We supply makers of glued spruce panels. Behind their presses people still trim and pile panels by hand, and we want an end-trimming and vacuum stacking line to take that over.

1. We will order six lines a year, in the middle price range. General steel workshops must be able to build and mend them. They have no machine tool for frames 3 m long.
2. The press delivers panels from the left, end grain first, 990 mm above the floor. Finished lengths are 600 to 3100 mm and widths go up to 1200 mm. Panels up to 40 mm thick come two deep; thicker ones, up to 80 mm, come singly. A pack or single panel weighs at most 150 kg.
3. Raw panels are about 40 mm too long. Trim both ends, to ±1 mm in length and parallel within 1 mm.
4. Any change of length must take less than 90 s.
5. Stack two layers a minute from two-deep packs, with edges within 10 mm. Stacks reach 1 m and 2 t. The plant collects them at the left end, 500 mm above the floor.
6. The room is 15 m long, 7.5 m deep and 6 m high, with an aisle in front. No lift during installation may exceed 2 t.
7. The hall offers 400 V for at most 24 kW installed, air at 6 bar and 100 mm dust hoses. It is dusty, at 5 to 40 °C.
8. Offcuts must collect by themselves in a container that one person can wheel away. It must hold an hour's waste.
9. The plant provides the guard fence and the control cabinet. Give the guard fixing points on the line. A stop must halt all motion without dropping a held panel.
10. The operator needs a shelf for sample boards beside the infeed.

## Design

## From press to stack

A two-deep pack gives 60 s for one trimming pass and two stacking trips. The panels roll in from the left and stop against a fence at the right. Chains then carry them rearward between the saws to a pick-up place. The stack stands to the left of it, so the handling move is one straight line of up to 4.33 m.

| Choice | Taken | Alternative | Why it loses |
|---|---|---|---|
| Carrying | two-axis gantry | six-axis arm | must hold 150 kg plus a head of about 140 kg, and sweeps a 3.1 m panel round over the infeed |
| Lifting | two masts with racks | hoist | the load swings on every ramp; edges must agree within 10 mm |
| Trimming | two saws, one pass | one saw, two passes | the second cut depends on locating the panel again |
| Straight rails | bedded in resin | machined bed | the bed is 3.46 m long; no such machine is at hand |

## Gantry and head

The runways are 7.02 m long, 229 mm deep and 241 mm wide. Two wheel loads of 2.7 kN (a quarter of 1.1 t each), 1.83 m apart in mid-span, bend one by 2.2 mm (I = 77 × 10⁶ mm⁴). Three braces and two knees stiffen the posts.

One shaft drives both right-hand wheels, and side rollers limit the carriage's skew. Another turns both mast pinions, so the head stays level.

Five sprung bars carry nine suction cups each. A 1200 mm wide panel covers seven cups per bar. With the longest panel centred, 35 cups × 88 × 126 mm × 20 kPa hold 7.8 kN against a weight of 1.47 kN. Flow valves close the uncovered cups.

One trip has 4.3 m of vertical travel at 0.39 m/s (11 s) and two runs of 7 s, because the end switches slow the carriage to 0.1 m/s before it stops. That leaves 5 s of each 30 s for gripping, releasing and lift ramps. The next pack is fed in while the head is away.

If the end switches fail, the carriage meets its stops with 350 J, and the drive pushes on with 2.5 kN. Polyurethane buffers 50 mm across would take only 200 J at each end, so each end has two hydraulic shock absorbers of 50 mm stroke. Each takes (350 J + 2.5 kN × 0.05 m) / 2 = 238 J of its 310 J. Their force of up to 1.5 × 238 J / 0.05 m = 7.1 kN loads the necks of the hooks to about 255 MPa (S355 yields at 345), the upper bolt of each hook to 16 kN, half its proof load, and the travel stops to about 80 MPa.

At the right end, a fully raised head would strike the tie with its vacuum monitor after 28 mm of that stroke. The controller must therefore lower the empty head by 85 mm, to the height at which it carries panels, before it nears this end. The monitor then passes 6 mm under the tie.

## Two blades, one length

The right saw head is fixed. The left one runs on profile rails, moved 2500 mm by a ball screw. Levelling resin, 3 mm deep, is poured under the rails after the bed is welded, so they do not follow the bed's distortion.

A hexagon shaft drives both feed chains. The left sprocket slides along it, which keeps both chains in step at every length.

The 400 mm blades reach 20 mm below the pass line, and their flanges clear it by 120 mm. Cutting 80 mm deep at 0.22 m/s removes 80 × 3.2 × 221 = 57 cm³/s. A 5.5 kW motor gives 97 J for each cm³.

The polyethylene chain guides grow 2.15 m × 0.188 mm/m·K × 20 K = 8.1 mm between their end screws. One round hole locates each guide; five slots allow 11 mm each way. That covers 27 K, so the guides must be fitted at 13 to 32 °C.

## Offcuts longer than their bin

A 1200 mm strip lies flat in a 945 mm square bin only corner to corner, so strips would bridge and jam. A ramp beside each blade therefore snaps it into blocks. They slide down a 40° chute onto a level belt, and a cleated belt lifts them into the bin.

## What each drive must do

| Axis | Needs | Has |
|---|---|---|
| Travel | 1.1 t × 1.4 m/s² + rolling = 1.65 kN | 1.78 kN rated, 2.5 kN limit |
| Lift | (320 + 150 kg) × 9.81 = 4.6 kN, + 0.9 kN to ramp | 7.2 kN; brake 40 Nm × 19 / 0.05 m = 15 kN |
| Cross feed | 0.2 × 3.8 kN on the guides + 1.2 kN to snap one 80 mm layer = 2.0 kN | 240 Nm / 0.077 m = 3.1 kN |
| Transfer lift, rear pair | 1.47 kN × 960/740 + 0.7 kN of frame = 2.6 kN | 3.7 kN at 6 bar |
| Transfer chains | 1.47 kN × 0.2 = 0.3 kN | 110 Nm / 0.051 m = 2.2 kN |
| Infeed rollers | 1.47 kN × 0.07 × 0.067 m = 7 Nm | 120 Nm |
| Stack rollers | 2 t × 9.81 × 0.07 × 0.076 m = 105 Nm | 140 Nm |
| Length setting | 0.4 t × 0.5 m/s² + 0.3 kN of seals = 0.5 kN | 4 kN |

Moving masses and friction values are estimates.

If three stack rollers carried the whole 2 t, each axle end would take 3.3 kN. With a lever of 28.5 mm, the 25.4 mm axle sees 58 MPa. At the first roller's driven end the chains raise the load to 9.1 kN at the torque limit, with a lever of 15.5 mm: about 90 MPa.

## Pieces for a general workshop

Six lines a year pay for drilling jigs but not for moulds or press tools.

| Pieces | Material | Process and what it asks |
|---|---|---|
| Posts, ties, runways | S355 | sawn flats welded to H-sections; bolted end plates |
| Frames | S235 tube | sawn, mostly square, and welded |
| Combs, cheeks, head plates | S235 | laser-cut; threads drilled in jigs |
| Covers, chutes, shelf | S235 sheet | laser and brake; bend radius of one thickness |
| Roller hubs, wheels | S235, C45 | turned, bearing seat in one set-up |
| Shafts | C45, 42CrMo4, S355 | bright bar; cross pins need only reamed holes |
| Racks, pinions | C45 | teeth cut on gear machines |
| Suction bars | 6063-T6 | sawn, tapped, closed by welded caps |

Both roller pitches are whole numbers of chain links (15 and 22), so the short loops between rollers need no tensioners.

Gearmotors, bearings, chains, cylinders, rails, ball screw, saw motors, blower and cups are catalogue parts.

## Cables, hoses and stops

Gantry cables rise in the left front post and reach the carriage through an energy chain on a tray. The left saw's cable and air tubes roll in a round energy chain behind the bed's rear beam. A vacuum hose hangs from carriage to head.

A stop cuts the drives and applies the brakes. The blower runs on, so the panel stays held. If the mains fail, it runs down and the panel falls: a vacuum reserve behind a non-return valve has to be sized. With 5/2 valves, which have no middle position, the air cylinders would still finish their strokes, so theirs are 5/3 valves that spring to a closed centre at a stop. The fence, at 24 kg the heaviest part that moves at 0.1 m/s, then runs on 0.1 m/s × 30 ms = 3 mm until its valve has shut, and 0.1 m/s × √(24 kg / 43 kN/m) = 2 mm against the trapped air. To let that air out, vent the supply with the hand valve at the terminal's inlet and press each valve's hand override both ways; raised parts then sink.

## Putting it up and keeping it running

1. Erect and anchor the gantry. Level the stack conveyor and the front tables.
2. Level the trimmer bed and cast its rail beds. Lower the level belt in, fit rails, heads and saws, then weld on the bridge over the entry.
3. Add the inclined belt and the bin.
4. Build the carriage aside with its masts and head. Lower it between the runways as one unit of about 1 t, then fit its hooks, cables and hoses.

Jack bolts tension belts and feed chains. Slots set the pinions' backlash and the guide rollers. Covers come off with screws from outside.

## Check against the brief

| Need | Verdict |
|---|---|
| 1 Workshops, price | Met: no long frame needs machining. Price not costed: workshop hours and bought parts have to be added up |
| 2 Panels | Met: 102 mm opening under the raised hold-downs; pass line 990 mm; blades 600 to 3100 mm apart; feed chains with 2.55 m between sprocket centres for 1.2 m of width |
| 3 Length and parallel ends | To be tested. 20 K of heat moves the blades 3.1 m × 0.012 mm/m·K × 20 K = 0.7 mm apart, which the controller must correct |
| 4 Length change | Met: 2500 / 40 = 63 s |
| 5 Two layers a minute | Met by calculation: 25 s of motion per layer, not counting halts to lay base boards |
| 5 Edges within 10 mm | To be tested |
| 5 Stack | Met at 1 m, 2 t and 500 mm for panels from 1050 mm; missed for shorter ones, which need a base board. Will the plant lay one, at least 1050 mm long, before each such stack, with the line halted? |
| 6 Room, lifts | Met: 13.4 × 6.8 × 4.5 m, and 5.2 m high while the carriage goes in over the runways; heaviest module about 1.4 t of 7.5 t, estimated. Aisle open: the bin rolls 1.2 m forward, and 7.5 - 6.8 = 0.7 m is left. Does the aisle lie beyond the 7.5 m? |
| 7 Supplies, hall | Met: 23.4 kW of motors against 24 kW; cylinders sized for 6 bar; 102 mm spigots for the dust hoses; guides allow for the heat if fitted as above. Effect of dust to be tested |
| 8 Waste | Met for volume: 1.03 m³ lasts over two hours if the heap is levelled, half filled by air. Snapping, and wheeling a full bin of about 340 kg, to be tested |
| 9 Guard, stop | Fixing points met: four M12 bolts at the fence, flag and lugs on the end frame; halting every drive and air cylinder to be tested; holding the panel missed if the one lift brake or the mains fails, otherwise to be tested |
| 10 Shelf | Met: 3.2 × 0.47 m, 1 m above the floor, along the infeed |

The trade-offs; snapping, the masts' give, the tyres' grip and the single lift brake stay open:

- A single 80 mm panel is twice as hard to snap as two of 40 mm.
- The setting screw's first whirling speed is about 340 rpm for a 28 mm core over 3.18 m. The motor's full 282 rpm would come within 17% of it, so the inverter holds the screw to 240 rpm, or 40 mm/s.
- The guide rollers stand 380 mm apart in height, so 1 mm of give becomes about 5 mm at the lowered cups. The 0.2 mm gap drawn at each roller allows about 2 mm; how far forks and carriage yield has to be worked out.
- Sawdust on the runways would reduce the tyres' grip. The ramps need a friction of 1.65 / 5.1 = 0.32 and the brake 1.9 / 5.1 = 0.37, so wipers must go before the wheels.
- One brake holds the lift. If it fails, head and panel fall, so the pinion shaft needs a second spring-applied brake that holds them alone: 4.6 kN × 0.05 m = 230 Nm, plus a margin for catching them in motion that has to be worked out.
- Four nuts on the hold-downs are set by hand when thickness changes.

Open points, not yet in the model that follows:

- Holding up its release: second lift brake, vacuum reserve, wheel wipers, and the buyer's answer on base boards and the aisle.
- For the controller: the lowered head at the right end of its travel, and the length's correction for heat.

design.py (build123d, millimetres) builds the pieces and their assembly, and ends with product, the parts list, where each made piece names the folder of its shop programs. Its other words: bodies: what moves as one, the first standing still; joins: how the copies of a body hold; joints: a tree, each at 0 in the pose drawn; stops: copies that meet at the end of a range; loops: pins that close a linkage; couples: gears, screws, belts and cables; springs: their two ends; cables: drawn only; order: each copy with the way it comes from, and how far; show: about six seconds of the product at work; stands: false if it is held, hung or bolted down; mounted: what a wall, door or bench holds; prop: only held or worked on; yearly: how many are made in a year; spec: the ratings, loads, sizes and flows of such a product; drives: what moves each axis; tools: tool points with their payload. Part 1 of 7:

FILE: design.py
"""End-trimming and vacuum stacking line: a two-axis gantry over a double-end trimmer and a stack conveyor, with a roller table in front.

X runs along the gantry, Y to the rear, Z up; the origin is on the floor under the middle of the gantry.
"""
import math
from collections import defaultdict, namedtuple
from contextlib import contextmanager
from functools import partial

from build123d import *


# ---- Stock ----
THIN, BIN_SHEET, SHEET, LIGHT, PLATE, HEAVY, THICK = 1.9, 2.28, 3.04, 6.35, 9.53, 12.7, 19.05
WALL, HEAVY_WALL, M8_WALL = 3.175, 4.763, 7.938  # what is tapped is about as thick as its screw


def box(w, h, wall=WALL):
    return {"type": "box", "w": w, "h": h, "wall": wall, "r": 2 * wall}


def flat(w, h):
    return {"type": "rect", "w": w, "h": h}


def rod(d):
    return {"type": "round", "d": d}


def pipe(d, wall=WALL):
    return {"type": "tube", "d": d, "wall": wall}


def shaped(kind, w, h, wall):
    return {"type": kind, "w": w, "h": h, "wall": wall}


def grid(a, b, u=0, v=0):
    """Four points, a by b about (u, v)."""
    return [(u + i * a / 2, v + j * b / 2) for i in (-1, 1) for j in (-1, 1)]


def pair(a, u=0, v=0):
    return [(u - a / 2, v), (u + a / 2, v)]


def polar(r, angle, u=0, v=0):
    return u + r * math.cos(math.radians(angle)), v + r * math.sin(math.radians(angle))


SMALL, MEDIUM, LARGE, STOUT, DEEP = 38.1, 50.8, 63.5, 76.2, 101.6  # sides of the frame tubes
TUBE_38, TUBE_51, TUBE_64, TUBE_76 = (box(side, side) for side in (SMALL, MEDIUM, LARGE, STOUT))
RAIL_TUBE = box(MEDIUM, DEEP)
CLEAR = {6: 6.6, 8: 9, 10: 11, 12: 13.5, 16: 17.5, 20: 22}  # clearance holes, ISO 273
PITCH = {6: 1, 8: 1.25, 10: 1.5, 12: 1.75, 16: 2, 18: 1, 20: 2.5, 33: 1.5, 13.16: 1.337}  # M18 x 1 of the sensors, M33 x 1.5 of the travel buffers; 13.16 is G1/4
HEX_HEAD = {8: (13, 5.3), 10: (16, 6.4), 12: (18, 7.5), 16: (24, 10), 20: (30, 12.5)}  # ISO 4017
NUT_HEIGHT = {8: 6.8, 10: 8.4, 12: 10.8, 20: 18}  # ISO 4032
CENTRE, THROUGH = [(0, 0)], (-6000, 6000)

# ---- Catalogue parts that several modules share ----
FOOT_BLOCK, FOOT_TOP = 50, 165  # every frame begins FOOT_TOP over the floor
SHAFT, LIGHT_SHAFT, PIN, LEAD_IN = 31.75, 25.4, 10, 1  # bright bar h9 in bores H7; shaft ends and bores have a lead-in chamfer
BALL_BORE, BALL_OUTSIDE, BALL_WIDTH = 25, 52, 15  # 6205-2RS
BALL_SEAT = BALL_OUTSIDE - 0.024  # N7, because the outer ring turns
Flange = namedtuple("Flange", "bore bolts hole width ring foot height")  # two-bolt housings, ISO 3228
FLANGE_205, FLANGE_207, FLANGE_208 = Flange(LIGHT_SHAFT, 99, 11.5, 68, 38, 15.5, 36), Flange(SHAFT, 130, 14, 90, 50, 17, 44), Flange(SMALL, 144, 14, 100, 58, 17, 50)
Chain = namedtuple("Chain", "link teeth tip inner outer tooth width")  # ISO 606; radii on its sprocket, width over the pins
CHAIN_10B = Chain(15.875, 20, 54.1, 43.4, 58.1, 9.1, 19.6)  # 20 teeth give each loop an even number of links
CHAIN_16B = Chain(25.4, 19, 82.6, 66.5, 98.2, 16.2, 36)  # its rubber pads stand 21 over the pins
SHORT_PIN, SPROCKET_PIN = 40, -17  # from the row of teeth to the cross pin
IDLER_WIDTH = {CHAIN_10B: 38, CHAIN_16B: MEDIUM}
B5_FLANGE, B5_PILOT, B5_SCREWS = 200, 130, [polar(165 / 2, 45 + 90 * k) for k in range(4)]  # IEC flange FF165
B5_SHAFT, B5_ROW = 30, 52.5  # the sprocket's teeth stand B5_ROW before the flange
B5_TAKE_UP = (-1, 7)  # the motor slides away from its driven sprocket to tension the chain
MOUNT_BUSH, MOUNT_HOLE = 6, 20  # rubber bushes: the gantry's gearboxes hang on their shafts, and their plates take only the torque
WORM_SCREWS, WORM_WIDTH, WORM_OFFSET = grid(84, 84), 125, 50
Cylinder = namedtuple("Cylinder", "name bore stroke body length")  # guided air cylinders; length: drawn in, over the yoke
LIFTER, PUSHER, PRESSER = (Cylinder(name, bore, stroke, stroke + 70, stroke + 90) for name, bore, stroke in (("Transfer", 63, 20), ("Fence", 50, 25), ("Hold-down", 50, 100)))
CYLINDER_SCREWS = pair(120)
STRIP_LENGTH, STRIP_HEIGHT, STRIP_ENDS, STRIP_FLOOR, STRIP_YOKES = 1270, 48, pair(1230), 3, (-420, 420)
BUFFER = 50
EARTH_BOSS, EARTH_GAP, LUG, LUG_BARREL, TOOTHED_WASHER = 40, 60, 1.2, (3.5, 28), 0.8
SENSOR_SCREWS = [(0, -55), (0, 55)]
POWER_LEAD, MOTOR_LEAD, SIGNAL_LEAD, AIR_TUBE = 18, 12, 6, 8  # cables and tubes

GREY, SAGE, DARK, SILVER = "#c5cacb paint", "#aab6b1 paint", "#6f7273 paint", "#ccd0d3 paint"
MID, ORANGE, PINK, BLUE, STEEL = "#8d9091 paint", "#f5a916 paint", "#ffb4f5 paint", "#0a0ad0 paint", "steel"
CAST_BLUE, TUBE_BLUE, PEARL, WHITE = "#3b78b5 paint", "#3b78b5 plastic", "#d3d7e6 paint", "#f2f2f0 paint"

# ---- Roller sections. In a section, x runs from the driven roller and the chains lie toward -y ----
Section = namedtuple("Section", "name d length pitch z rail_z tooth comb motor_angle motor_bay")
# Panels under 1050 long, three stack pitches, are stacked on a base board
STACK = Section("Stack", 152.4, 1300, 22 * CHAIN_10B.link, 424, FOOT_TOP + DEEP / 2, 150, PLATE, -50, (-23, 400))
TABLE = Section("Table", 133.35, 1180, 15 * CHAIN_10B.link, 923, 761, 100, LIGHT, -55, (-24, 341))
HUB_FACE, HUB_PILOT, BEARING_SEAT = 4, 62, -22  # outward from the tube's end
IDLE_END, DRIVE_END, CHAIN_ROWS = 14, 62, (20, 46)  # 6 beside each chain, for its connecting link
SPROCKET_SEAT, SPROCKET_END = 39, 56  # the driven end's bearing sits in the sprocket, close to the comb
BALL_ROW, BALL_ROW_D = (4, 11), 45  # the balls of a bearing are drawn as a rib of its inner ring
AXLE_THREAD, ROLLER_SPACER = 26, pipe(SHAFT, 3)
MOTOR_FACE = CHAIN_ROWS[1] - B5_ROW
COVER_POST, COVER_POST_LENGTH, COVER_SCREW = flat(SMALL, 9.525), 230, 205


def rails_y(s):
    """Middle of the rail on the chain side and on the idle side."""
    return -(s.length / 2 + DRIVE_END + s.comb + MEDIUM / 2), s.length / 2 + IDLE_END + s.comb + MEDIUM / 2


def between_rails(s):
    return rails_y(s)[1] - rails_y(s)[0] - MEDIUM


def cover_y(s):
    return rails_y(s)[0] - MEDIUM / 2 - COVER_POST["h"]


def hub_profile(s):
    """Half section of a roller hub: a disc that plugs the tube, with the seat of a 6205."""
    plug, seat = s.d / 2 - WALL - 0.15, BALL_SEAT / 2
    outside = [(34, -30), (35, -29), (35, -7), (plug - 1, -7), (plug, -6), (plug, 0), (s.d / 2 - 1, 0), (s.d / 2 - 1, HUB_FACE - 1), (s.d / 2 - 2, HUB_FACE), (HUB_PILOT / 2 - 0.05, HUB_FACE), (HUB_PILOT / 2 - 0.05, HUB_FACE + 2.5), (HUB_PILOT / 2 - 0.55, HUB_FACE + 3)]
    return outside, [(seat + 1, HUB_FACE + 3), (seat + 1, -5), (seat, -7), (seat, BEARING_SEAT), (22, BEARING_SEAT), (22, -30)]


# ---- Stack conveyor ----
STACK_X, STACK_ROLLERS, STACK_OVER = (-7145, -3755), 10, 80
STACK_LENGTH = (STACK_ROLLERS - 1) * STACK.pitch + 2 * STACK_OVER
STACK_TIES = [STACK_LENGTH / 2 - STACK_OVER + x for x in (-1594.625, -505, 505, 1594.625)]
STACK_TOP = STACK.rail_z + DEEP / 2
STACK_COVER = [(0, 350), (0, 493), (-STACK.length / 2 - 5 - cover_y(STACK), 493)]  # inner face
STACK_COVER_JOINT, STACK_COVER_SCREWS, STACK_COVER_Z = 2000, [230 + 700 * k for k in range(5)], 420
TREAD_BAYS, TREAD_Y, TREAD_BEAM_Y = (0, 1, 5, 6), (-630, 800), 250
TREAD_BEAMS, TREAD_BEAM_LENGTH = (STACK_TIES[0] - 25, STACK_TIES[2] - 340), 700
STRIP_ROLLERS, STRIP_OFFSET, STRIP_Y, STRIP_Z = (2, 3, 7, 8), -102, 45, 450
STRIP_POST = STRIP_Z - STACK_TOP - SMALL
WHEEL_RAIL_BAYS, WHEEL_RAIL_Y, WHEEL_RAIL_LENGTH, WHEEL_RAIL_ENDS = (6, 7, 8), 360, 1960, pair(1920)
CARRIER_FRONT, CARRIER_REAR = rails_y(STACK)[0] - MEDIUM / 2, rails_y(STACK)[1] + MEDIUM / 2
WHEEL_RAIL_LEG = WHEEL_RAIL_Y + WHEEL_RAIL_ENDS[1][0]
RING_X, RING_Y, RING_PITCH, RINGS = (1925, 3295), -40, 157, 9

# ---- End frame, beyond the stack conveyor ----
END_X, END_BAYS, END_BASE, END_HEIGHT, END_STRUT, END_ANGLE = -7490, (-400, 0, 400), 760, 680, 780, 45
END_MAST, END_STOP_X, END_STOP_Z = 1000, -7290, 600
END_STOP, END_STOP_MIDDLE, END_SENSOR_Z = box(SMALL, 152.4), 562, 530  # its face reaches below the rollers' top, and stops the lowest layer too

# ---- Front table: the left section is turned half round, so that its chains lie at the rear ----
TABLE_Y, TABLE_X, TABLE_ROLLERS = -3230, (-123, 135), (14, 13)
TABLE_START, TABLE_LENGTH = -62, 3240
TABLE_LEGS, TABLE_MIDDLE = ((341, 3120), (-24, 3120)), 7.5 * TABLE.pitch
TABLE_TOP, LOW_RAIL_TOP = TABLE.rail_z + DEEP / 2, FOOT_TOP + MEDIUM
PASS_LINE = TABLE.z + TABLE.d / 2
TABLE_COVER = [(0, 850), (0, PASS_LINE - 4), (-TABLE.length / 2 - 5 - cover_y(TABLE), PASS_LINE - 4)]
TABLE_COVER_SCREWS, TABLE_COVER_Z = (180, 1380), 930
COVER_SLOT, COVER_SLOT_PITCH, COVER_SIGHT = (215, 30), 955, (85, 100)  # oil slots in the cover's top, and a sight slot at the motor's end
SKIRT = [(0, 230), (0, 865), (62, PASS_LINE - 6), (-TABLE.length / 2 - 5 - cover_y(TABLE), PASS_LINE - 6)]
SKIRT_START, SKIRT_LENGTH, SKIRT_SCREWS, SKIRT_Z = 25, 1510, (200, 1310), (390, 830)
MOTOR_PANEL = ((-36, 300), (190, 730))

SHELF_Z, SHELF_Y, SHELF_ARMS = 1000, (-4310, -3845), (-3250, -2235, -1220, -75)
SHELF = [(SHELF_Y[0], SHELF_Z - 25), (SHELF_Y[0], SHELF_Z), (SHELF_Y[1], SHELF_Z), (SHELF_Y[1], SHELF_Z + 40)]
SHELF_SLOT, SHELF_SLOT_X = (-4250, -3990), (85, 985)
SHELF_DISC, SHELF_POST = (-4010, 1040, 300), (-3281, 1400)  # y, z and diameter; x and top
SHELF_RAIL = TABLE_Y - rails_y(TABLE)[1] - MEDIUM / 2

STRANDS = [TABLE_X[1] + (k + 0.5) * TABLE.pitch for k in (2, 5, 8, 10, 12)]  # the shortest panel lies on the last two
STRAND_RISE = 5  # over the rollers and the feed chains, when lifted
STRAND_TOP = PASS_LINE + STRAND_RISE - LIFTER.stroke
STRAND_IDLERS = [(-3735, STRAND_TOP - CHAIN_10B.outer), (-2490, STRAND_TOP - CHAIN_10B.outer)]
STRAND_DRIVE, STRAND_SNUB = (-3715, 636), (-3595, 798)  # the snub wheel wraps the chain round its drive
SNUB_SLOT = (-5, 35)  # it rises to take up two links
STRAND_FACE = IDLER_WIDTH[CHAIN_10B] / 2  # from the chain to its plate
STRAND_GUIDE, GUIDE_GAP = flat(SHAFT, 15.875), 68
TRANSFER_SHAFT = (STRANDS[0] - 40, STRANDS[-1] + 78)
LIFT_CHANNEL, LIFT_SEATS, LIFT_TUBES = shaped("channel", DEEP, SMALL, LIGHT), (900, 2760), (-3700, -2830)
LIFT_CYLINDERS = (-3450, -2710)
LIFT_CHANNEL_Y = (LIFT_TUBES[0] - MEDIUM / 2, LIFT_CYLINDERS[1] + 75)
SEAT_TOP = LOW_RAIL_TOP + SMALL
LIFT_TOP = SEAT_TOP + LIFTER.length + SMALL + MEDIUM
SEAT_Y = (TABLE_Y + rails_y(TABLE)[0] - MEDIUM / 2, TABLE_Y + rails_y(TABLE)[1] + MEDIUM / 2)

# ---- Squaring fence. Drawn back, it stops a raw panel 25 beyond the right blade; out, it is flush with that blade ----
FENCE_X, FENCE_Y, FENCE_Z, FENCE = 3190, (-3990, -2460), 1025, flat(12.7, 127)
FENCE_RODS, FENCE_ROD_Z, FENCE_ROD_LENGTH, FENCE_BACK = (-3790, -2716), 975, 260, 3545
FENCE_SENSOR_X = 3072
FENCE_POST_X, FENCE_PLATE_Z, BUSH_X, BUSH_SCREWS = 3285, 1020, 3385, grid(50, 54)
FENCE_BOLTS = ([(3465, -35), (3440, -170)], [(3285, -55), (3470, -95)])  # fixing points for the works' guard, on the front and the rear plate
FENCE_MIDDLE = sum(FENCE_RODS) / 2
FENCE_PUSH = FENCE_BACK - PUSHER.length - PUSHER.stroke
PANEL, PANEL_Y = (600, 1175, 45), -2440
PACK = 2 * PANEL[2]  # two layers, trimmed together and stacked one by one
PANEL_FEED, PANEL_DROP = PANEL[1] / 2 - PANEL_Y, PASS_LINE + PANEL[2] - STACK.z - STACK.d / 2 - 0.3

# ---- Trimmer bed ----
BED_X, BED_TOP, BED_BEAMS, BED_TIE_Y = (-122.5, 3340), 480, (-1380, -610), -145
BED_BEAM, BED_BOTTOM = box(DEEP, DEEP, HEAVY_WALL), BED_TOP - DEEP
SILL_Y, SILL_FEET = (-2460, -150), (-2380, -1020, -230)
SILL_X = (BED_X[0] - HEAVY - STOUT / 2, BED_X[1] + PLATE + STOUT / 2)
BED_FLATS, BED_FLAT, BED_FLAT_Y = (1000, 1930), flat(203.2, 9.525), (-1430, -340)
BED_BRACES = (((2230, -1400), 1140), ((2640, -630), 710))  # front end, length; both at 45 degrees
RAIL_SEAT, GUIDE_RAIL_X, GUIDE_RAIL_LENGTH = flat(MEDIUM, 15.875), -110, 2920  # profile rails of size 25
RAIL_SCREWS = [(110 + 180 * k, 0) for k in range(16)]  # every third hole is used
# After welding, levelling resin is poured on both seats at once, and the rails are set parallel on it to 0.03 and spotted through.
# Each saddle is bedded in the same resin with its blade set square, so that no guide takes the weldments' bow
BEDDING, RAIL_SEAT_TOP = 3, BED_TOP + RAIL_SEAT["h"]
SEAT_Z = RAIL_SEAT_TOP + BEDDING
RUNNER_HEIGHT, RUNNER_SCREWS, RUNNERS = 40, grid(35, 35), (-130, 70)
SADDLE_Z = SEAT_Z + RUNNER_HEIGHT + BEDDING
SADDLE_TOP = SADDLE_Z + PLATE
SETTING_SCREW, SETTING_PLATE_X, NUT_SCREWS = (-850, 465), 2985, grid(52, 52)
TIE_ROD = (-1040, 400)
FEED_LINKS, FEED_DRIVE_LINKS, FEED_HEX = 220, 114, 28.575
FEED_SHAFT = (320, PASS_LINE - CHAIN_16B.outer)
FEED_IDLER = (FEED_SHAFT[0] - (FEED_LINKS - CHAIN_16B.teeth) * CHAIN_16B.link / 2, FEED_SHAFT[1])
IDLER_SLOT, IDLER_BLOCK = (-27, 5), 40  # a jack bolt pushes each idler forward, by two links of chain at most
FEED_SHAFT_X, SLEEVE_HEX = (-150, 3125), FEED_HEX + 0.15
FEED_ANGLE, FEED_PLATE_X = 202, 2957  # from the feed shaft to its motor
FEED_MOTOR = polar((FEED_DRIVE_LINKS - CHAIN_10B.teeth) * CHAIN_10B.link / 2, FEED_ANGLE, *FEED_SHAFT)
FEED_ROW_X = FEED_PLATE_X + PLATE - B5_ROW
SLEEVE_END = (38, 12)  # ground, for the sprocket's recess
SLEEVE, SLEEVE_LENGTH, SLEEVE_SEAT, END_SLEEVE = pipe(FLANGE_208.bore, HEAVY_WALL), 75, 15, 80  # a sleeve begins SLEEVE_SEAT from the row of teeth

# ---- Trimmer heads. s runs outward from the blade; the left head is the right one in a mirror ----
BLADES, LENGTHS = (355, 3192), (600, 3100)
SETTING_RANGE = (BLADES[1] - LENGTHS[1] - BLADES[0], BLADES[1] - LENGTHS[0] - BLADES[0])
SADDLE_S, SADDLE_Y = (-190, 130), (-1450, -540)
CHAIN_S, CHAIN_BEAM_Y = -160, (-2130, 220)
GUIDE_BASE, GUIDE_SEAT, GUIDE_SCREWS = 15.875, 11, [(100 + 430 * k, 0) for k in range(6)]
GUIDE_FLOAT = 11  # the front screw locates each chain guide; the others stand in slots, so far each way, as polyethylene grows with heat
BEAM_OUT, BEAM_IN = CHAIN_S + MEDIUM / 2, CHAIN_S - MEDIUM / 2
DECK_Z, DECK_Y, DECK_S, DECK_HOLES = 972, (-1450, 470), 50, 400
C_PLATE_Y, C_PLATE_TOP, C_PLATE_S, THROAT = -830, 1330, (350, 230), (60, 915, 1200)
SIDE_S, TOP_RAIL_Z, TOP_RAIL_S, TOP_RAIL_Y = 120, C_PLATE_TOP - MEDIUM / 2, (-140, 125), (-2300, -1500)
ARBOR, BLADE_D, BLADE_T, BLADE_BORE, BLADE_FLANGE = (-1770, 1170), 400, 3.2, 30, 120
DRIVE_PINS = pair(60)  # pin holes 2/10/60: blade and flange can't turn on the arbor when it brakes
SAW_SHELF_Z, SAW_SCREWS, SAW_NOSES = 1100, grid(46, 120, 235, 0), (190, 60)
SAW_BODY, SAW_COWLS = 210, (90, 35)  # the right cowl draws its air through a gap of 39 to the post, and comes off there
SAW_ARM, SAW_SHELF_HALF, HEAD_WEB_Y, HEAD_WEB_TOP = box(LARGE, 127, HEAVY_WALL), 150, -1325, 900  # a box arm under each saw, on a web across the head
SAW_ARM_S, SAW_ARM_Z = SIDE_S + PLATE + SAW_ARM["w"], SAW_SHELF_Z - PLATE - SAW_ARM["h"]  # its outer face and its underside
HOOD_R, HOOD_S, HOOD_TABS = 225, (-39, 32), [(90, -120), (90, 120)]
SPIGOT, SPIGOT_AT, SPIGOT_LENGTH = pipe(DEEP, 1.588), (-115, 125), 45  # for a 4 inch hose of the works' dust extraction
HOOD_RISE = math.degrees(math.asin((ARBOR[1] - SAW_SHELF_Z - 4) / HOOD_R))
HOLD_DOWN_S, HOLD_DOWN_Y, HOLD_DOWN_PLATE = -80, -1740, (-85, 138)
HOLD_DOWN_Z = C_PLATE_TOP - PRESSER.length - STRIP_HEIGHT  # it presses on panels up to 95 thick
# A lock nut on a rod before each cylinder is set to the pack: it stops the wheels 2 under the pack's top, so the pack rolls in beneath them
STOP_ROD, STOP_ROD_LENGTH, STOP_ROD_END, STOP_SET = 120, 340, 12, HOLD_DOWN_Z - PASS_LINE - PACK + 2
LEAD_IN_S, LEAD_IN_Y, LEAD_IN_Z, LEAD_IN_SCREWS, LEAD_IN_SHELF = -45, -2100, PASS_LINE - 1 - STRIP_HEIGHT, pair(180), (-2270, -1970)
# The offcut is end grain, 25 wide at most, and snaps at 20 Nm a layer. Beside the blade it runs under a ramp,
# which breaks it with 300 N into blocks of 190 at most; they drop on the chute, before the deck begins
BREAKER_NOSE, BREAKER_ANGLE, BREAKER_LENGTH, BREAKER_S = (-1790, 1088), 30, 230, (6, 66)
CHUTE_TOP, CHUTE_ANGLE, CHUTE_LENGTH = (-1620, 940), 40, 460  # sawn wood slides from 31 degrees
CHUTE = [(-115 + SHEET, 0), (SIDE_S, 0), (SIDE_S, 50)]
# The left head's lead and tubes roll in a round energy chain, in a trough behind the rear bed beam
TROUGH, TROUGH_X = shaped("channel", 88.9, SMALL, WALL), (-115, 1450)
CARRIER_D, CARRIER_BEND, CARRIER_Y, CARRIER_LOOP = 36, 110, -505, 180
CARRIER_MOVING, CARRIER_FIXED = BLADES[0] - 10, 1350
CARRIER_LOW = BED_BOTTOM + WALL + CARRIER_D / 2 + 0.5
CARRIER_HIGH = CARRIER_LOW + 2 * CARRIER_BEND

# ---- Bridge over the way into the trimmer ----
BRIDGE_Y, BRIDGE_X, BRIDGE_TOP, BRIDGE_LOW = -2420, (-20, SILL_X[1] - STOUT / 2 - LARGE / 2), 1335, 1135
# The left sensor measures to the moving head's side plate; the right one, 14 over the chains, sees the panel's end pass.
BRIDGE_WEB, BRIDGE_RIB, BRIDGE_RIB_X = flat(4, 73.025), flat(25.4, THICK), 1630
BRIDGE_BOSSES = ((285, 2925), (285, 3045))  # bosses on the web, and on the lower beam
BARRIER_X, BARRIER_Z, BARRIER_LENGTH = (-230, 3420), (985, 950), (740, 480)

# ---- Gantry. Its HEA 240 sections are welded from flats ----
H_FLANGE, H_WEB = flat(241.3, 12.7), flat(7.938, 203.2)
H_WIDTH, H_DEPTH = H_FLANGE["w"], H_WEB["h"] + 2 * H_FLANGE["h"]
GANTRY_X, GANTRY_TOP, RUNWAY_Y = 3650, 2600, 860
POST_REAR, POST_FRONT = 1290, (-1290, -1800)  # the right portal is the wider one
BEAM_Z, POST_LENGTH = GANTRY_TOP - H_DEPTH / 2, GANTRY_TOP - THICK
TIE_LENGTHS = [POST_REAR - front - H_WIDTH - 2 * THICK for front in POST_FRONT]
RUNWAY_HALF = GANTRY_X - H_WIDTH / 2 - THICK  # each runway is spliced in its middle
JOINT_SCREWS, PAD_LENGTH = grid(120, 110), 240
BASE_PLATE, ANCHORS = (430, 450), grid(340, 360)
BRACE_ANGLE, BRACE_FOOT, BRACE_DEPTH, BRACE_FLANGE = 19.5, 810, 114, flat(127, 9.525)  # BRACE_FOOT: from the post's middle
BRACE_PLATE, BRACE_SCREWS, BRACE_Z = (1780, 2290), grid(80, 420), 2035
BRACE_GAP = H_DEPTH / 2 + PLATE
BRACE_FLANGES = ((30, 2080), (30, 1770))  # from the foot plate along the brace: start and length of the upper and the lower flange
KNEE_Z, KNEE_ANGLE = 1800, 30
KNEE_LENGTH = round((GANTRY_TOP - H_DEPTH - KNEE_Z) / math.cos(math.radians(KNEE_ANGLE)), 2)
TRAY_X, TRAY_Y, TRAY_Z, TRAY_ANGLE = (-3300, 1560), (-1260, -1006), GANTRY_TOP - H_DEPTH, shaped("angle", SMALL, SMALL, WALL)
TRAY_ARMS, SPARE_ARMS, TRAY_PLATE = (-3240, -1790, -350, 1095), (2300, 2775), (295, 400)
TRAY_ARM_END = -RUNWAY_Y - 20

# ---- Travel ----
CARRIAGE_X, SET_DOWN, PICK_UP, OVERRUN = -2140, 20, 4350, 60
TRAVEL = (SET_DOWN - OVERRUN, PICK_UP + OVERRUN)  # from buffer to buffer
FAR, PANEL_RISE = 200000, 770
PANEL_SWING, PANEL_AWAY = (math.degrees(way / FAR) for way in (PICK_UP - SET_DOWN, 8100))  # to the stack, and out on its conveyor
HOOK_X, HOOK_BUFFER = 800, (795, 2500)  # the hook's inner face; its buffer's y and z
TRAVEL_BUFFER = (110, 75)  # its length behind the hook's outer face, and before it
TRAVEL_STOPS = [CARRIAGE_X + end + way * (HOOK_X + THICK + TRAVEL_BUFFER[1]) for end, way in zip(TRAVEL, (-1, 1))]
# From 0.8 m/s the carriage stops in 270, the controller's delay included. The leading switch meets its cam 400 before the buffers,
# resets the encoder and latches the inverter to 0.1 m/s; the trailing one, 30 before them, cuts the drive.
SLOW_LEAD, FINAL_LEAD, CAM_RAMP, CAM_LENGTH, CAM_WIDTH = 400, 30, 90, 265, 30
SWITCH_X, SWITCH_Y = (580, 580 + SLOW_LEAD - FINAL_LEAD), -RUNWAY_Y - H_WIDTH / 2 - 20
CAM_X = [CARRIAGE_X + end + switch - way * (FINAL_LEAD + CAM_RAMP) for end, switch, way in zip(TRAVEL, SWITCH_X[::-1], (-1, 1))]
ENERGY_CHAIN, ENERGY_BEND, ENERGY_BEND_X, ENERGY_TAIL, ENERGY_END = (50, 235), 218, -3268, 130, -800  # height and width, outer radius, middle of the bend, lower run, fixed end
ENERGY_Y, ENERGY_Z = sum(TRAY_Y) / 2, TRAY_Z + WALL + 0.5
ENERGY_MOVING = CARRIAGE_X + 690
POST_BOX_Z = 1300

# ---- Waste belts. In a belt, x runs from the tail drum to the head drum and z = 0 is their axes ----
DRUM, DRUM_LENGTH, BELT_WIDTH, BELT_T = pipe(DEEP), 208, 196, 3
BELT_SIDE, SLIDER, DRUM_CHEEK = flat(9.525, DEEP), flat(215.9, HEAVY_WALL), (120, 45)  # the cheek reaches so far in and out from the drum
BELT_IN = SLIDER["w"] / 2
BELT_OUT = BELT_IN + PLATE
TORQUE_ARM, TORQUE_SPACER = 95, 48  # from the drum's axis, and from the cheek
TAKE_UP_SCREWS, TAKE_UP_SLOT = pair(50, 175, -30), (-10, 15)  # the tail drum goes 10 in and 15 out
TAKE_UP_END, TAKE_UP_LUG, JACK_Z = 230, (245, 265), -(DEEP + 25.4) / 2
TAIL_SHAFT, HEAD_SHAFT = 2 * (BELT_OUT + PLATE + 40), 2 * BELT_OUT + 40 + TORQUE_SPACER + PLATE + WORM_WIDTH + 35
LEVEL_TAIL, LEVEL_LENGTH, LEVEL_Y, LEVEL_Z = -60, 4310, -2070, 505
DEFLECTOR_RIB, DEFLECTOR_RIB_AT, DEFLECTOR_RIB_ANGLE = flat(25.4, LIGHT), (45, 760), 27
LEVEL_LIP, DEFLECTOR_Y = 25.4, LEVEL_Y - BELT_IN
LEVEL_LEGS = [(400, -1), (400, 1), (2300, -1), (2300, 1), (4020, 1)]  # x and side
INCLINE_TAIL, INCLINE_LENGTH, INCLINE_ANGLE, CLEAT_PITCH, CLEAT = (4435, -1880, 230), 2800, 27, 110, 16
INCLINE_LEGS, INCLINE_FEET = (-2300, -3950), 200
INCLINE_GUARD, INCLINE_GUARD_X = [(BELT_OUT, 25), (BELT_OUT, 75), (BELT_OUT + 70, 165)], (430, 2600)
HOPPER, HOPPER_Z = [(-130, 0), (BELT_OUT + SHEET, 0), (BELT_OUT + SHEET, 250)], (365, 640)
HOPPER_Y = -1955
BIN, BIN_SIDE, BIN_HEIGHT = (4780, -4772), 945, 1320
CASTORS, CASTOR_D, CASTOR_TRAIL, CASTOR_HEIGHT, BIN_SKIRT = grid(730, 730), 100, 35, 128, 15  # the walls reach down over the castors


def incline_leg(y):
    return round(INCLINE_TAIL[2] + (INCLINE_TAIL[1] - y) * math.tan(math.radians(INCLINE_ANGLE)) - 5 - FOOT_TOP - MEDIUM)

# ---- Carriage. x runs from its middle ----
DECK_TOP, SIDE_BEAM_Y, CROSS_X, LONG_Y, END_TUBE_X = 2696, 760, 700, 235, 1070
DECK_MIDDLE, WIDE_TUBE, NARROW_TUBE = DECK_TOP - STOUT / 2, box(DEEP, STOUT), box(MEDIUM, STOUT)
SIDE_IN, SIDE_OUT = SIDE_BEAM_Y - DEEP / 2, SIDE_BEAM_Y + DEEP / 2
DIAGONAL_Y, DIAGONAL_ANGLE, IDLE_PLATE_END = 440, 45, 1130
WHEEL_D, WHEEL_X, WHEEL_SPAN, WHEEL_HUB = 160, 915, (15, 65), 95  # span and hub: inward from the wheel plate
TYRE_BORE, TYRE_PRESS = 130, 0.1  # the driven wheels have polyurethane tyres, pressed on H7/s6
AXLE_Z, WHEEL_FACE, WHEEL_SEATS = GANTRY_TOP + WHEEL_D / 2, SIDE_OUT + HEAVY, (25, 40)
AXLE_PIN, AXLE_HALF, PIN_END = WHEEL_HUB - 15, WHEEL_FACE + FLANGE_207.height, WHEEL_SEATS[1] + BALL_WIDTH
ROLLING = math.degrees(2 / WHEEL_D)  # of a wheel, a mm
HOOK_SCREWS = [(735, 2638), (735, 2668)]
FLANGE_EDGE = RUNWAY_Y - H_WIDTH / 2
SIDE_ROLLER, SIDE_ROLLER_X, ROLLER_PAD = 40, 640, flat(MEDIUM, 12.7)
SIDE_PLAY, HOOK_PLAY = 1, (4, 2)  # the hook: to the flange's edge and under it
SIDE_ROLLER_Y = FLANGE_EDGE - SIDE_PLAY - SIDE_ROLLER / 2
TRAVEL_GEAR_Y, TRAVEL_GEAR_DEPTH, TRAVEL_GEAR_SCREWS = -220, 200, grid(190, 110)
TRAVEL_SHAFTS = (136, 232)  # the middle shaft and the rotor, over the axle
CHAIN_ARM_X, CHAIN_ARM_Y, CHAIN_ARM_TOP = ENERGY_MOVING - CARRIAGE_X + STOUT / 2, (TRAY_Y[0], -560), ENERGY_Z + 2 * ENERGY_BEND
CARRIAGE_BOX_Y, ENERGY_SCREWS, SWITCH_PLATE_Z, HOSE_POST = -830, 130, 2640, (650, 235, 3140)

# ---- Lift ----
MAST, MAST_X, MAST_TOP, MAST_PLATE, LIFT = box(DEEP, 152.4, M8_WALL), 530, 4440, 12.7, (-1430, 20)
MAST_IN = MAST_X - DEEP / 2
MODULE, PINION_TEETH, PRESSURE_ANGLE, BACKLASH, RACK_TEETH = 4, 25, 20, 0.3, 130
TOOTH_PITCH, PINION_R = math.pi * MODULE, MODULE * PINION_TEETH / 2
PINION_FACE, PINION_HUB, PINION_PIN, PINION_X = 38, 68, 53, MAST_IN - 2  # inward from its outer face
BRIDGE_FLAT, PILLOW_X, PILLOW_HEIGHT, PILLOW_SCREWS, PILLOW_SLOT = flat(MEDIUM, THICK), 370, 47.6, pair(127), 7
PINION = (54, DECK_TOP + THICK + PILLOW_HEIGHT)
RACK_Y, RACK_Z = PINION[0] - PINION_R + MODULE - SMALL / 2, PINION[1] - 11.5 * TOOTH_PITCH
RACK_SCREWS, RACK_DOWELS = [(65 + 300 * k, -4) for k in range(6)], [(215, -4), (1415, -4)]
LIFT_GEAR_X, LIFT_GEAR_WIDTH, LIFT_GEAR_SCREWS = 305, 180, grid(180, 170)
GUIDE_Z, GUIDE_ROLLER, FORK_HEIGHT, FORK_BASE, FORK_SCREWS = (2545, 2805), 80, 55, 8, pair(50, 0, 58)
GUIDE_ROLLERS = [(MAST_X, side * (MAST["h"] / 2 + GUIDE_ROLLER / 2 + 0.2), 90 - 90 * side) for side in (-1, 1)] + [(MAST_X + DEEP / 2 + GUIDE_ROLLER / 2 + 0.2, 0, -90)]  # x, y and turn
# The lift stops in 40. Its switches lose the left rack 100 before the buffers, and hold the inverter to 50 mm/s from there
STOP_POST, LIFT_LEAD, LIFT_SWITCH_Y = (595, 140), 100, -81
LIFT_SWITCH_Z = (round(RACK_Z + LIFT[1] - LIFT_LEAD), round(RACK_Z + RACK_TEETH * TOOTH_PITCH + LIFT[0] + LIFT_LEAD))
CAP_X, CAP_Y, CAP_SCREWS, TIE_Y = (465, 610), (-120, 166), [(0, -30), (0, 40)], -94.6
HOSE_ARM, HOSE_ARM_Y, HOSE_ARM_Z, HOSE_TAB_SCREWS = box(88.9, MEDIUM), (-40, 600), 4365, pair(50, 0, 4312)

# ---- Suction head ----
HEAD_X, HEAD_TOP, HEAD_END, MAST_SCREWS = (-1300, 1250), 2365, 725, grid(70, 210)
END_TUBE_Z, HEAD_SENSOR_X = HEAD_TOP - STOUT + MEDIUM / 2, 630  # at the top of the lift, the end tubes pass under the ties
MAST_FOOT = HEAD_TOP + 2 * MAST_PLATE
RISER_X, RISER_TOP, CUFF, MONITORS, MONITOR_SCREWS, MONITOR_PORT = -1260, 3010, 15, (-800, 1165), pair(122), 20
BARS, BAR, BAR_LENGTH = (-1100, -330, 440, 820, 1085), box(114.3, MEDIUM, LIGHT), 1420
CUP, CUP_Z, CUPS = (112, 150, 35), 1935, [160 * k for k in range(-4, 5)]  # fully down, the cups are 5 over the stack rollers
BAR_TOP = CUP_Z + CUP[2] + MEDIUM
STEMS, STEM, STEM_LENGTH, BAR_PLAY, BUSH_FLANGE = (-520, 520), 16, 140, 40, 3
SPRING_Z = BAR_TOP + THICK
ARM_TOP, ARM_LENGTH = SPRING_Z + STEM_LENGTH - BUSH_FLANGE, 1120
BAR_SPRING = {"wire": 3, "outer": 34, "active_coils": 9, "free_length": 110, "fitted_length": round(STEM_LENGTH - BUSH_FLANGE - MEDIUM, 2)}
BUSH_BORE, BUSH_SEAT = 16.5, 22
G_QUARTER, BAR_NIPPLE_Y, NIPPLE_X, NIPPLE = 13.16, 240, 36, 30

# ---- Blower unit; its pieces are drawn about the blower's axis ----
BLOWER, BLOWER_R, BLOWER_BASE = (560, 3165), 235, 2894
FILTER, FILTER_X, ELBOW_R = (-270, -180), (-600, -40), 80
ELBOW_TILT = math.degrees(math.atan2(-FILTER[1], -FILTER[0]))
BLOWER_LEGS, BLOWER_SCREWS, VALVE_SCREWS = [(-700, 380), (-700, 735), (-130, 260), (-130, 735)], grid(120, 270, -320, 5), pair(130, -700, 30)

# ---- Terminal boxes and valves of the floor modules, on the rear of their frames ----
STACK_BOX_X, TABLE_BOX_X, TRIMMER_BOX_X, VALVES_X, FLOOR_RUN = 100, (-900, 900), 2600, (1700, 2200), 45


# ---- Sketches and features ----
NORMAL = {"X": (1, 0, 0), "Y": (0, 1, 0), "Z": (0, 0, 1)}


def point(axis, uv, level):
    """Across X a sketch reads (y, z), across Y (x, z), across Z (x, y)."""
    u, v = uv
    return {"X": (level, u, v), "Y": (u, level, v), "Z": (u, v, level)}[axis]


def outline(*corners):
    """A polygon; a corner's third number is its radius."""
    with BuildSketch() as sketch:
        Polygon(*[c[:2] for c in corners], align=None)
        for x, y, radius in (c for c in corners if len(c) == 3):
            fillet(sketch.vertices().sort_by_distance((x, y, 0))[0], radius)
    return sketch.sketch


def rectangle(us, vs, radius=0):
    with BuildSketch() as sketch:
        with Locations((sum(us) / 2, sum(vs) / 2)):
            size = abs(us[1] - us[0]), abs(vs[1] - vs[0])
            RectangleRounded(*size, radius) if radius else Rectangle(*size)
    return sketch.sketch


def circles(d, centres=CENTRE):
    with BuildSketch() as sketch:
        with Locations(*centres):
            Circle(d / 2)
    return sketch.sketch


def hexagon(across_flats):
    with BuildSketch() as sketch:
        RegularPolygon(across_flats / 2, 6, major_radius=False)
    return sketch.sketch


def around(centres, radius):
    """What lies within radius of a line of two points or of a convex polygon: a slot, or the inside of a chain."""
    with BuildSketch() as sketch:
        if len(centres) == 2:
            a, b = map(Vector, centres)
            with Locations((a + b) / 2):
                SlotCenterToCenter((b - a).length, 2 * radius, rotation=math.degrees(math.atan2(b.Y - a.Y, b.X - a.X)))
        else:
            Polygon(*centres, align=None)
            offset(amount=radius)
    return sketch.sketch


def wrapped(wheels):
    """The inside of a line that runs counter-clockwise round wheels (centre, radius); one of negative radius lies outside it."""
    runs = []
    for (a, near), (b, far) in zip(wheels, wheels[1:] + wheels[:1]):
        way = Vector(b) - Vector(a)
        runs.append(math.degrees(math.atan2(way.Y, way.X) - math.acos((near - far) / way.length)))
    with BuildSketch() as sketch:
        with BuildLine():
            for (centre, radius), (following, next_radius), before, after in zip(wheels, wheels[1:] + wheels[:1], runs[-1:] + runs, runs):
                turn = (after - before) % 360 - (360 if radius < 0 else 0)
                ThreePointArc(*[polar(radius, before + turn * k / 2, *centre) for k in range(3)])
                Line(polar(radius, after, *centre), polar(next_radius, after, *following))
        make_face()
    return sketch.sketch


def profile(section):
    """The section of a stock bar."""
    kind, wall = section["type"], section.get("wall", 0)
    w, h = section.get("w", 0), section.get("h", 0)
    with BuildSketch() as sketch:
        if kind == "rect":
            Rectangle(w, h)
        elif kind == "box":
            RectangleRounded(w, h, section["r"])
            RectangleRounded(w - 2 * wall, h - 2 * wall, section["r"] - wall, mode=Mode.SUBTRACT)
        elif kind == "hex":
            RegularPolygon(section["af"] / 2, 6, major_radius=False)
        elif kind == "angle":
            Polygon((0, 0), (w, 0), (w, wall), (wall, wall), (wall, h), (0, h), align=None)
        elif kind == "channel":
            Rectangle(w, h, align=(Align.CENTER, Align.MIN))
            with Locations((0, wall)):
                Rectangle(w - 2 * wall, h, align=(Align.CENTER, Align.MIN), mode=Mode.SUBTRACT)
        else:
            Circle(section["d"] / 2)
            if wall:
                Circle(section["d"] / 2 - wall, mode=Mode.SUBTRACT)
    return sketch.sketch


def prism(axis, sketch, span, mode=Mode.ADD):
    plane = {"X": Plane.YZ, "Y": Plane.XZ, "Z": Plane.XY}[axis]
    low, high = sorted(span)
    extrude(Pos(point(axis, (0, 0), low)) * plane.location * sketch, amount=high - low, dir=NORMAL[axis], mode=mode)


def pocket(axis, sketch, span=THROUGH):
    prism(axis, sketch, span, Mode.SUBTRACT)


def holes(axis, d, centres=CENTRE, span=THROUGH):
    pocket(axis, circles(d, centres), span)


def boss(axis, d, centres, span):
    prism(axis, circles(d, centres), span)


def block(xs, ys, zs, radius=0):
    prism("Z", rectangle(xs, ys, radius), zs)


def blank(thickness, sketch):
    """A flat piece of sheet or plate, lying on z = 0."""
    prism("Z", sketch, (0, thickness))


def stock(section, length, mitres=(0, 0)):
    """A sawn length along X, from 0. A mitre moves its end by tan(mitre) times y."""
    prism("X", profile(section), (-200, length + 200) if any(mitres) else (0, length))
    if any(mitres):
        start, end = (150 * math.tan(math.radians(m)) for m in mitres)
        prism("Z", outline((-start, -150), (length - end, -150), (length + end, 150), (start, 150)), THROUGH, Mode.INTERSECT)


def spun(*corners, axis="Z", centre=(0, 0), mode=Mode.ADD):
    """A round body from its half section, (radius, level along the axis)."""
    across = NORMAL["Y" if axis == "X" else "X"]
    plane = Plane(point(axis, centre, 0), x_dir=across, z_dir=Vector(across).cross(Vector(NORMAL[axis])))
    revolve(plane.location * outline(*corners), Axis(plane.origin, NORMAL[axis]), mode=mode)


def bright_bar(d, length):
    """Bright bar along X, from 0, with a lead-in at each end."""
    spun((0, 0), (d / 2 - LEAD_IN, 0), (d / 2, LEAD_IN), (d / 2, length - LEAD_IN), (d / 2 - LEAD_IN, length), (0, length), axis="X")


def shaft_hole(d, span, axis="Z", centre=(0, 0)):
    """A hole for a shaft, with a lead-in at each end."""
    low, high = sorted(span)
    spun((0, low), (d / 2 + LEAD_IN, low), (d / 2, low + LEAD_IN), (d / 2, high - LEAD_IN), (d / 2 + LEAD_IN, high), (0, high), axis=axis, centre=centre, mode=Mode.SUBTRACT)


def folded(thickness, line, length):
    """Sheet along X, folded at the corners of line (y, z) with a radius of one thickness; the metal lies left of the line."""
    ways = [(Vector(b) - Vector(a)).normalized() for a, b in zip(line, line[1:])]
    near, far = [], []
    for corner, before, after in zip(line, [ways[0], *ways], [*ways, ways[-1]]):
        step = Vector(0, 0, 1).cross(before + after) * (thickness / (1 + before.dot(after)))
        turn = before.cross(after).Z
        radii = [(), ()] if abs(turn) < 1e-9 else [(2 * thickness,), (thickness,)][::1 if turn > 0 else -1]
        near.append((*corner, *radii[0]))
        far.append((corner[0] + step.X, corner[1] + step.Y, *radii[1]))
    prism("X", outline(*near, *far[::-1]), (0, length))


def teeth(chain, level=0):
    """One row of sprocket teeth across Z."""
    radius = chain.link / 2 / math.sin(math.pi / chain.teeth)
    with BuildSketch() as sketch:
        Circle(chain.tip)
        with PolarLocations(radius + 0.04 * chain.link, chain.teeth):
            Circle(0.36 * chain.link, mode=Mode.SUBTRACT)
    prism("Z", sketch.sketch, (level - chain.tooth / 2, level + chain.tooth / 2))


def chain_loop(chain, centres):
    """A closed roller chain: its side plates straddle the teeth. Single links are left out"""
    prism("Z", around(centres, chain.outer), (-chain.width / 2, chain.width / 2))
    pocket("Z", around(centres, chain.inner))
    pocket("Z", around(centres, chain.tip + 0.2), (-chain.tooth / 2 - 0.3, chain.tooth / 2 + 0.3))


def bolt(d, length):
    across_flats, height = HEX_HEAD[d]
    prism("Z", hexagon(across_flats), (0, height))
    boss("Z", d, CENTRE, (-length, 0))


def cap_screw(d, length):
    head, key = {6: (10, 5), 8: (13, 6), 10: (16, 8), 12: (18, 10)}[d]
    boss("Z", head, CENTRE, (0, d))
    boss("Z", d, CENTRE, (-length, 0))
    pocket("Z", hexagon(key), (0.45 * d, d))


def flange_housing(size):
    tip = size.bolts / 2
    blank(size.foot, outline((tip + 32, 0, 13), (0, size.width / 2 + 4, size.width / 2), (-tip - 32, 0, 13), (0, -size.width / 2 - 4, size.width / 2)))
    boss("Z", 31, pair(size.bolts), (0, size.foot))
    boss("Z", size.width - 2, CENTRE, (0, size.height - 9))
    holes("Z", size.ring + 0.4)
    holes("Z", size.hole, pair(size.bolts))


def cylinder_body(size):
    """Base on z = 0."""
    block((-74, 74), (-size.bore / 2 - 7, size.bore / 2 + 7), (0, size.body), 6)
    holes("Z", size.bore + 0.2, CENTRE, (20, 40 + size.stroke))
    holes("Z", 20.2, [(0, 0), *pair(96)], (20, size.body))


def cylinder_yoke(size):
    """Piston, rods and yoke, drawn in."""
    boss("Z", size.bore, CENTRE, (20, 40))
    boss("Z", 20, [(0, 0), *pair(96)], (22, size.body + 2))
    block((-72, 72), (-30, 30), (size.body + 2, size.length), 6)


def spring_pin(length):
    """It is 10.5 across when free, and springs against its hole; 84 kN in double shear."""
    radius = PIN / 2 + 0.02
    spun((2.6, 0), (4.5, 0), (radius, 2), (radius, length - 2), (4.5, length), (2.6, length))


def motor_body(axis, centre, d, span):
    """A ribbed induction motor with its fan cowl, from its flange at span[0]."""
    start, end = span
    way = math.copysign(1, end - start)
    cowl = end - way * 0.45 * d
    spun((0, start), (d / 2, start), (d / 2, start + 14 * way), (0.43 * d, start + 14 * way), (0.43 * d, cowl), (d / 2, cowl), (d / 2, end, 0.12 * d), (0, end), axis=axis, centre=centre)
    for k in range(6):
        prism(axis, Pos(centre) * Rot(0, 0, 30 * k + 15) * rectangle((-0.49 * d, 0.49 * d), (-2, 2)), (start + 14 * way, cowl))


def inline_gearmotor(d, length):
    """Flange on z = 0, motor toward -z, terminal box toward +x."""
    spun((0, 3.5), (B5_PILOT / 2, 3.5), (B5_PILOT / 2, 0), (B5_FLANGE / 2, 0), (B5_FLANGE / 2, -22), (70, -22), (92, -60), (92, -190, 15), (0, -190))
    motor_body("Z", (0, 0), d, (-190, -length))
    block((0, d / 2 + 30), (-45, 45), (-310, -220))
    holes("Z", B5_SHAFT + 0.2, CENTRE, (-100, 10))


def keyed_output():
    boss("Z", B5_SHAFT, CENTRE, (-99.8, 60))
    block((-4, 4), (0, B5_SHAFT / 2 + 3), (25, 57))


def motor_slots(centre, angle):
    """For the pilot and the screws of a gearmotor that slides along that angle."""
    for d, (u, v) in [(B5_PILOT + 0.4, (0, 0)), *[(CLEAR[10], spot) for spot in B5_SCREWS]]:
        pocket("Z", around([polar(way, angle, centre[0] + u, centre[1] + v) for way in B5_TAKE_UP], d / 2))


def worm_gearmotor(bore, d, length):
    """Mounting face on z = 0, hollow shaft along z, motor toward +x."""
    block((-58, 58), (-58, 88), (0, WORM_WIDTH), 12)
    boss("Z", 80, CENTRE, (WORM_WIDTH, WORM_WIDTH + 4))
    motor_body("X", (WORM_OFFSET, WORM_WIDTH / 2 + 12), d, (58, length))
    block((90, 170), (WORM_OFFSET - 40, WORM_OFFSET + 40), (WORM_WIDTH / 2, WORM_WIDTH / 2 + d / 2 + 45))
    holes("Z", bore + 14.4)


def hollow_output(d):
    """The hollow shaft of a worm gearmotor, with the collar that takes the cross pin."""
    boss("Z", d + 14, CENTRE, (1, WORM_WIDTH + 4.5))
    boss("Z", 60, CENTRE, (WORM_WIDTH + 4.5, WORM_WIDTH + 30))
    shaft_hole(d, (1, WORM_WIDTH + 30))
    holes("X", PIN, [(0, WORM_WIDTH + 17)])


def comb(s, count):
    """Carries count rollers, one on each tooth; z = 0 of the sketch is the rollers' axis."""
    top, half, last = s.rail_z + DEEP / 2 - s.z, s.tooth / 2, (count - 1) * s.pitch
    edge = []
    for k in range(count):
        x = k * s.pitch
        edge += [(x - half, top, 6), (x - half, 30, 20), (x + half, 30, 20), (x + half, top, 6)]
    blank(s.comb, outline((last + half, top - 40), (-half, top - 40), *edge[1:-1]))
    holes("Z", CLEAR[12], [(k * s.pitch, 0) for k in range(count)])


def motor_plate(s):
    """Carries the gearmotor between two cross tubes, one roller pitch from the driven roller."""
    x, z = polar(s.pitch, s.motor_angle)
    blank(PLATE, rectangle((s.motor_bay[0] + MEDIUM / 2, s.motor_bay[1] - MEDIUM / 2), (z - 105, z + 105)))
    motor_slots((x, z), -90)


def fence_plate(k):
    """Its sketch is about the guide rod; the rear one is turned over."""
    blank(PLATE, outline((3258, -200, 20), (3480, -200, 40), (FENCE_BACK + 25, -90, 15), (FENCE_BACK + 25, 30, 15), (3440, 70, 30), (3258, 70, 20)))
    holes("Z", CLEAR[8], [(BUSH_X + u, v) for u, v in BUSH_SCREWS])
    holes("Z", 12, FENCE_BOLTS[k])  # tapped


def table_cover(k):
    """The cover of the left section is in two lengths"""
    length, (first, y) = TABLE_LENGTH / 2, COVER_SLOT
    folded(THIN, TABLE_COVER, length)
    holes("Y", CLEAR[8], [(x, TABLE_COVER_Z) for x in TABLE_COVER_SCREWS])
    for n in (2 * k, 2 * k + 1):
        pocket("Z", around(pair(40, first + n * COVER_SLOT_PITCH - k * length, y), 5))

def roller_axle(s):
    """It stands still, and ties the two combs together."""
    length = s.length + DRIVE_END + IDLE_END
    bright_bar(LIGHT_SHAFT, length)
    for span in ((0, AXLE_THREAD), (length, length - AXLE_THREAD)):
        holes("X", 12, CENTRE, span)  # tapped


def c_plate(reach):
    """The panel passes through its throat."""
    s, low, high = THROAT
    blank(PLATE, outline((BEAM_OUT + PLATE, SADDLE_TOP), (SADDLE_S[1], SADDLE_TOP), (reach, 680, 40), (reach, C_PLATE_TOP, 10), (-170, C_PLATE_TOP, 10), (-170, high, 10), (s, high, 30), (s, low, 10), (BEAM_OUT + PLATE, low)))


def hold_down_plate(reach):
    blank(HEAVY, rectangle(HOLD_DOWN_PLATE, (TOP_RAIL_S[0] - MEDIUM / 2 - HOLD_DOWN_S, reach - HOLD_DOWN_S), 10))
    holes("Z", 10, [(STOP_ROD, 0)])


def saw_motor(nose, side):
    """A flat-frame saw motor, arbor along z, blade on z = 0, feet toward -y."""
    rise = ARBOR[1] - SAW_SHELF_Z
    block((-85, 85), (-rise, rise), (nose, nose + SAW_BODY), 12)
    spun((0, 14), (48, 14), (48, 42), (62, 50), (62, nose), (0, nose))  # labyrinth seal and front bearing
    block((-side * 85, -side * 140), (-20, 65), (nose + 90, nose + 195), 8)
    holes("Z", 40.4, CENTRE, (0, nose + 200))


def saw_cowl(nose, depth):
    """Over fan and brake, with the slots of its air inlet."""
    end = nose + SAW_BODY + depth
    block((-82, 82), (-68, 68), (nose + SAW_BODY, end), 30)
    for k in range(-3, 4):
        pocket("Z", around(pair(110, 0, 15 * k), 4), (end - 4, end))


def saw_arbor(nose):
    spun((0, -10), (BLADE_BORE / 2 - 0.02, -10), (BLADE_BORE / 2 - 0.02, BLADE_T / 2), (BLADE_FLANGE / 2, BLADE_T / 2), (BLADE_FLANGE / 2, 12), (20, 12), (20, nose + 199.8), (0, nose + 199.8))
    boss("Z", 9.9, DRIVE_PINS, (-8, BLADE_T))


def blade_flange_profile():
    """Outside and bore, each as (radius, level); the blade lies on level 0."""
    rim, seat, hole = BLADE_FLANGE / 2, BLADE_BORE / 2 + 0.03, CLEAR[16] / 2
    return [(25, 18), (rim, 8), (rim, 0)], [(45, 0), (45, 1), (seat, 1), (seat, 10), (hole, 10), (hole, 18)]


def hood_side():
    """Its sketch is about the arbor."""
    blank(SHEET, circles(2 * HOOD_R + 12))
    pocket("Z", rectangle((-300, 300), (-300, SAW_SHELF_Z - ARBOR[1])))


def brace_edge(offset, z):
    """x from the post's middle of the line that lies offset above the brace's axis, at height z."""
    angle = math.radians(BRACE_ANGLE)
    return BRACE_FOOT + offset / math.cos(angle) - (z - PLATE) * math.tan(angle)


def brace_top(offset):
    return PLATE + (brace_edge(offset, PLATE) - BRACE_GAP) / math.tan(math.radians(BRACE_ANGLE))


def belt_loop(length):
    prism("Y", around([(0, 0), (length, 0)], DEEP / 2 + BELT_T), (-BELT_WIDTH / 2, BELT_WIDTH / 2))
    pocket("Y", around([(0, 0), (length, 0)], DEEP / 2 + 0.05))


def involute_gap():
    """The gap between two teeth of a pinion, on +x."""
    base = PINION_R * math.cos(math.radians(PRESSURE_ANGLE))

    def half(radius):
        roll = math.acos(min(base / radius, 1))
        pitch = math.radians(PRESSURE_ANGLE)
        return math.degrees((TOOTH_PITCH + BACKLASH) / 4 / PINION_R + math.tan(roll) - roll - math.tan(pitch) + pitch)

    root, tip = PINION_R - 1.25 * MODULE, PINION_R + MODULE + 0.5
    radii = [base + (tip - base) * k / 6 for k in range(7)]
    with BuildSketch() as sketch:
        with BuildLine():
            for side in (1, -1):
                Spline(*[polar(r, side * half(r)) for r in radii])
            Polyline(polar(base, half(base)), polar(root + 0.05, half(base) - 0.3), polar(root + 0.05, 0.3 - half(base)), polar(base, -half(base)))
            Polyline(polar(tip, half(tip)), (tip + 2, 0), polar(tip, -half(tip)))
        make_face()
    return sketch.sketch


def rack_gaps():
    slope, line = math.tan(math.radians(PRESSURE_ANGLE)), SMALL / 2 - MODULE
    half = [((TOOTH_PITCH + BACKLASH) / 4 + rise * slope, line + rise) for rise in (-1.25 * MODULE, MODULE + 0.5)]
    gap = outline(*half, *[(-x, y) for x, y in half[::-1]])
    with BuildSketch() as sketch:
        with Locations(*[((k + 0.5) * TOOTH_PITCH, 0) for k in range(RACK_TEETH)]):
            add(gap)
    return sketch.sketch


def wheel_rim(d=WHEEL_D):
    near, far = WHEEL_SPAN
    return [(d / 2 - 2, near), (d / 2, near + 2), (d / 2, far - 2), (d / 2 - 2, far)]


def drive_wheel_profile():
    """Outside and bore, each as (radius, level)."""
    near, far = WHEEL_SPAN
    bore = SHAFT / 2 + 0.01
    return [*wheel_rim(TYRE_BORE + TYRE_PRESS), (30, far), (30, WHEEL_HUB - 1), (29, WHEEL_HUB)], [(bore + 1, WHEEL_HUB), (bore, WHEEL_HUB - 1), (bore, near + 1), (bore + 1, near)]


def idle_wheel_profile():
    (near, far), seat = WHEEL_SPAN, BALL_SEAT / 2
    return wheel_rim(), [(seat + 1, far), (seat, far - 2), (seat, WHEEL_SEATS[0]), (22, WHEEL_SEATS[0]), (22, near)]


def wheel_pin_profile():
    """From its tip to its flange."""
    seat = BALL_BORE / 2 + 0.004  # k5
    return [(seat - 1, PIN_END), (seat, PIN_END - 1), (seat, WHEEL_SEATS[0]), (16, WHEEL_SEATS[0]), (16, 8), (22, 8), (22, 0)]


def pinion_profile():
    tip, bore = PINION_R + MODULE, SHAFT / 2 + 0.01
    return [(tip - 1, 0), (tip, 1), (tip, PINION_FACE - 1), (tip - 1, PINION_FACE), (30, PINION_FACE), (30, PINION_HUB - 1), (29, PINION_HUB)], [(bore + 1, PINION_HUB), (bore, PINION_HUB - 1), (bore, 1), (bore + 1, 0)]


def bush_profile():
    """Outside, from its tip to its flange; it is pressed in 0.045 tight."""
    tip, seat = BAR_PLAY - STEM_LENGTH, (BUSH_SEAT + 0.045) / 2
    return [(seat - 0.5, tip), (seat, tip + 2), (seat, -BUSH_FLANGE), (14, -BUSH_FLANGE), (14, 0)]


def wheel_plate(thickness, end):
    """Its sketch reads x from the carriage's middle, and z."""
    low = DECK_TOP - STOUT
    blank(thickness, outline((560, low), (end, low), (end, DECK_TOP, 10), (WHEEL_X + 70, AXLE_Z + 48, 30), (WHEEL_X - 70, AXLE_Z + 48, 30), (760, DECK_TOP), (560, DECK_TOP)))


def fork_screws():
    return [tuple((Pos(x, y) * Rot(0, 0, turn) * Pos(u, v)).position)[:2] for x, y, turn in GUIDE_ROLLERS for u, v in FORK_SCREWS]


def energy_band(outer, inner, upper_end, lower_end):
    """The side view of the energy chain, between two radii of its bend."""
    with BuildSketch() as sketch:
        Circle(outer)
        Circle(inner, mode=Mode.SUBTRACT)
        add(rectangle((0, outer + 1), (-outer - 1, outer + 1)), mode=Mode.SUBTRACT)
        add(rectangle((0, upper_end), (inner, outer)))
        add(rectangle((0, lower_end), (-inner, -outer)))
    return sketch.sketch


# ---- Standard parts ----
def make_bolt_m8x16():
    with BuildPart() as part:
        bolt(8, 16)
    return part.part


def make_bolt_m8x25():
    with BuildPart() as part:
        bolt(8, 25)
    return part.part


def make_bolt_m10x20():
    with BuildPart() as part:
        bolt(10, 20)
    return part.part


def make_bolt_m10x25():
    with BuildPart() as part:
        bolt(10, 25)
    return part.part


def make_bolt_m10x30():
    with BuildPart() as part:
        bolt(10, 30)
    return part.part


def make_bolt_m10x40():
    with BuildPart() as part:
        bolt(10, 40)
    return part.part


def make_bolt_m10x60():
    with BuildPart() as part:
        bolt(10, 60)
    return part.part


def make_bolt_m12x25():
    with BuildPart() as part:
        bolt(12, 25)
    return part.part


def make_bolt_m12x30():
    with BuildPart() as part:
        bolt(12, 30)
    return part.part
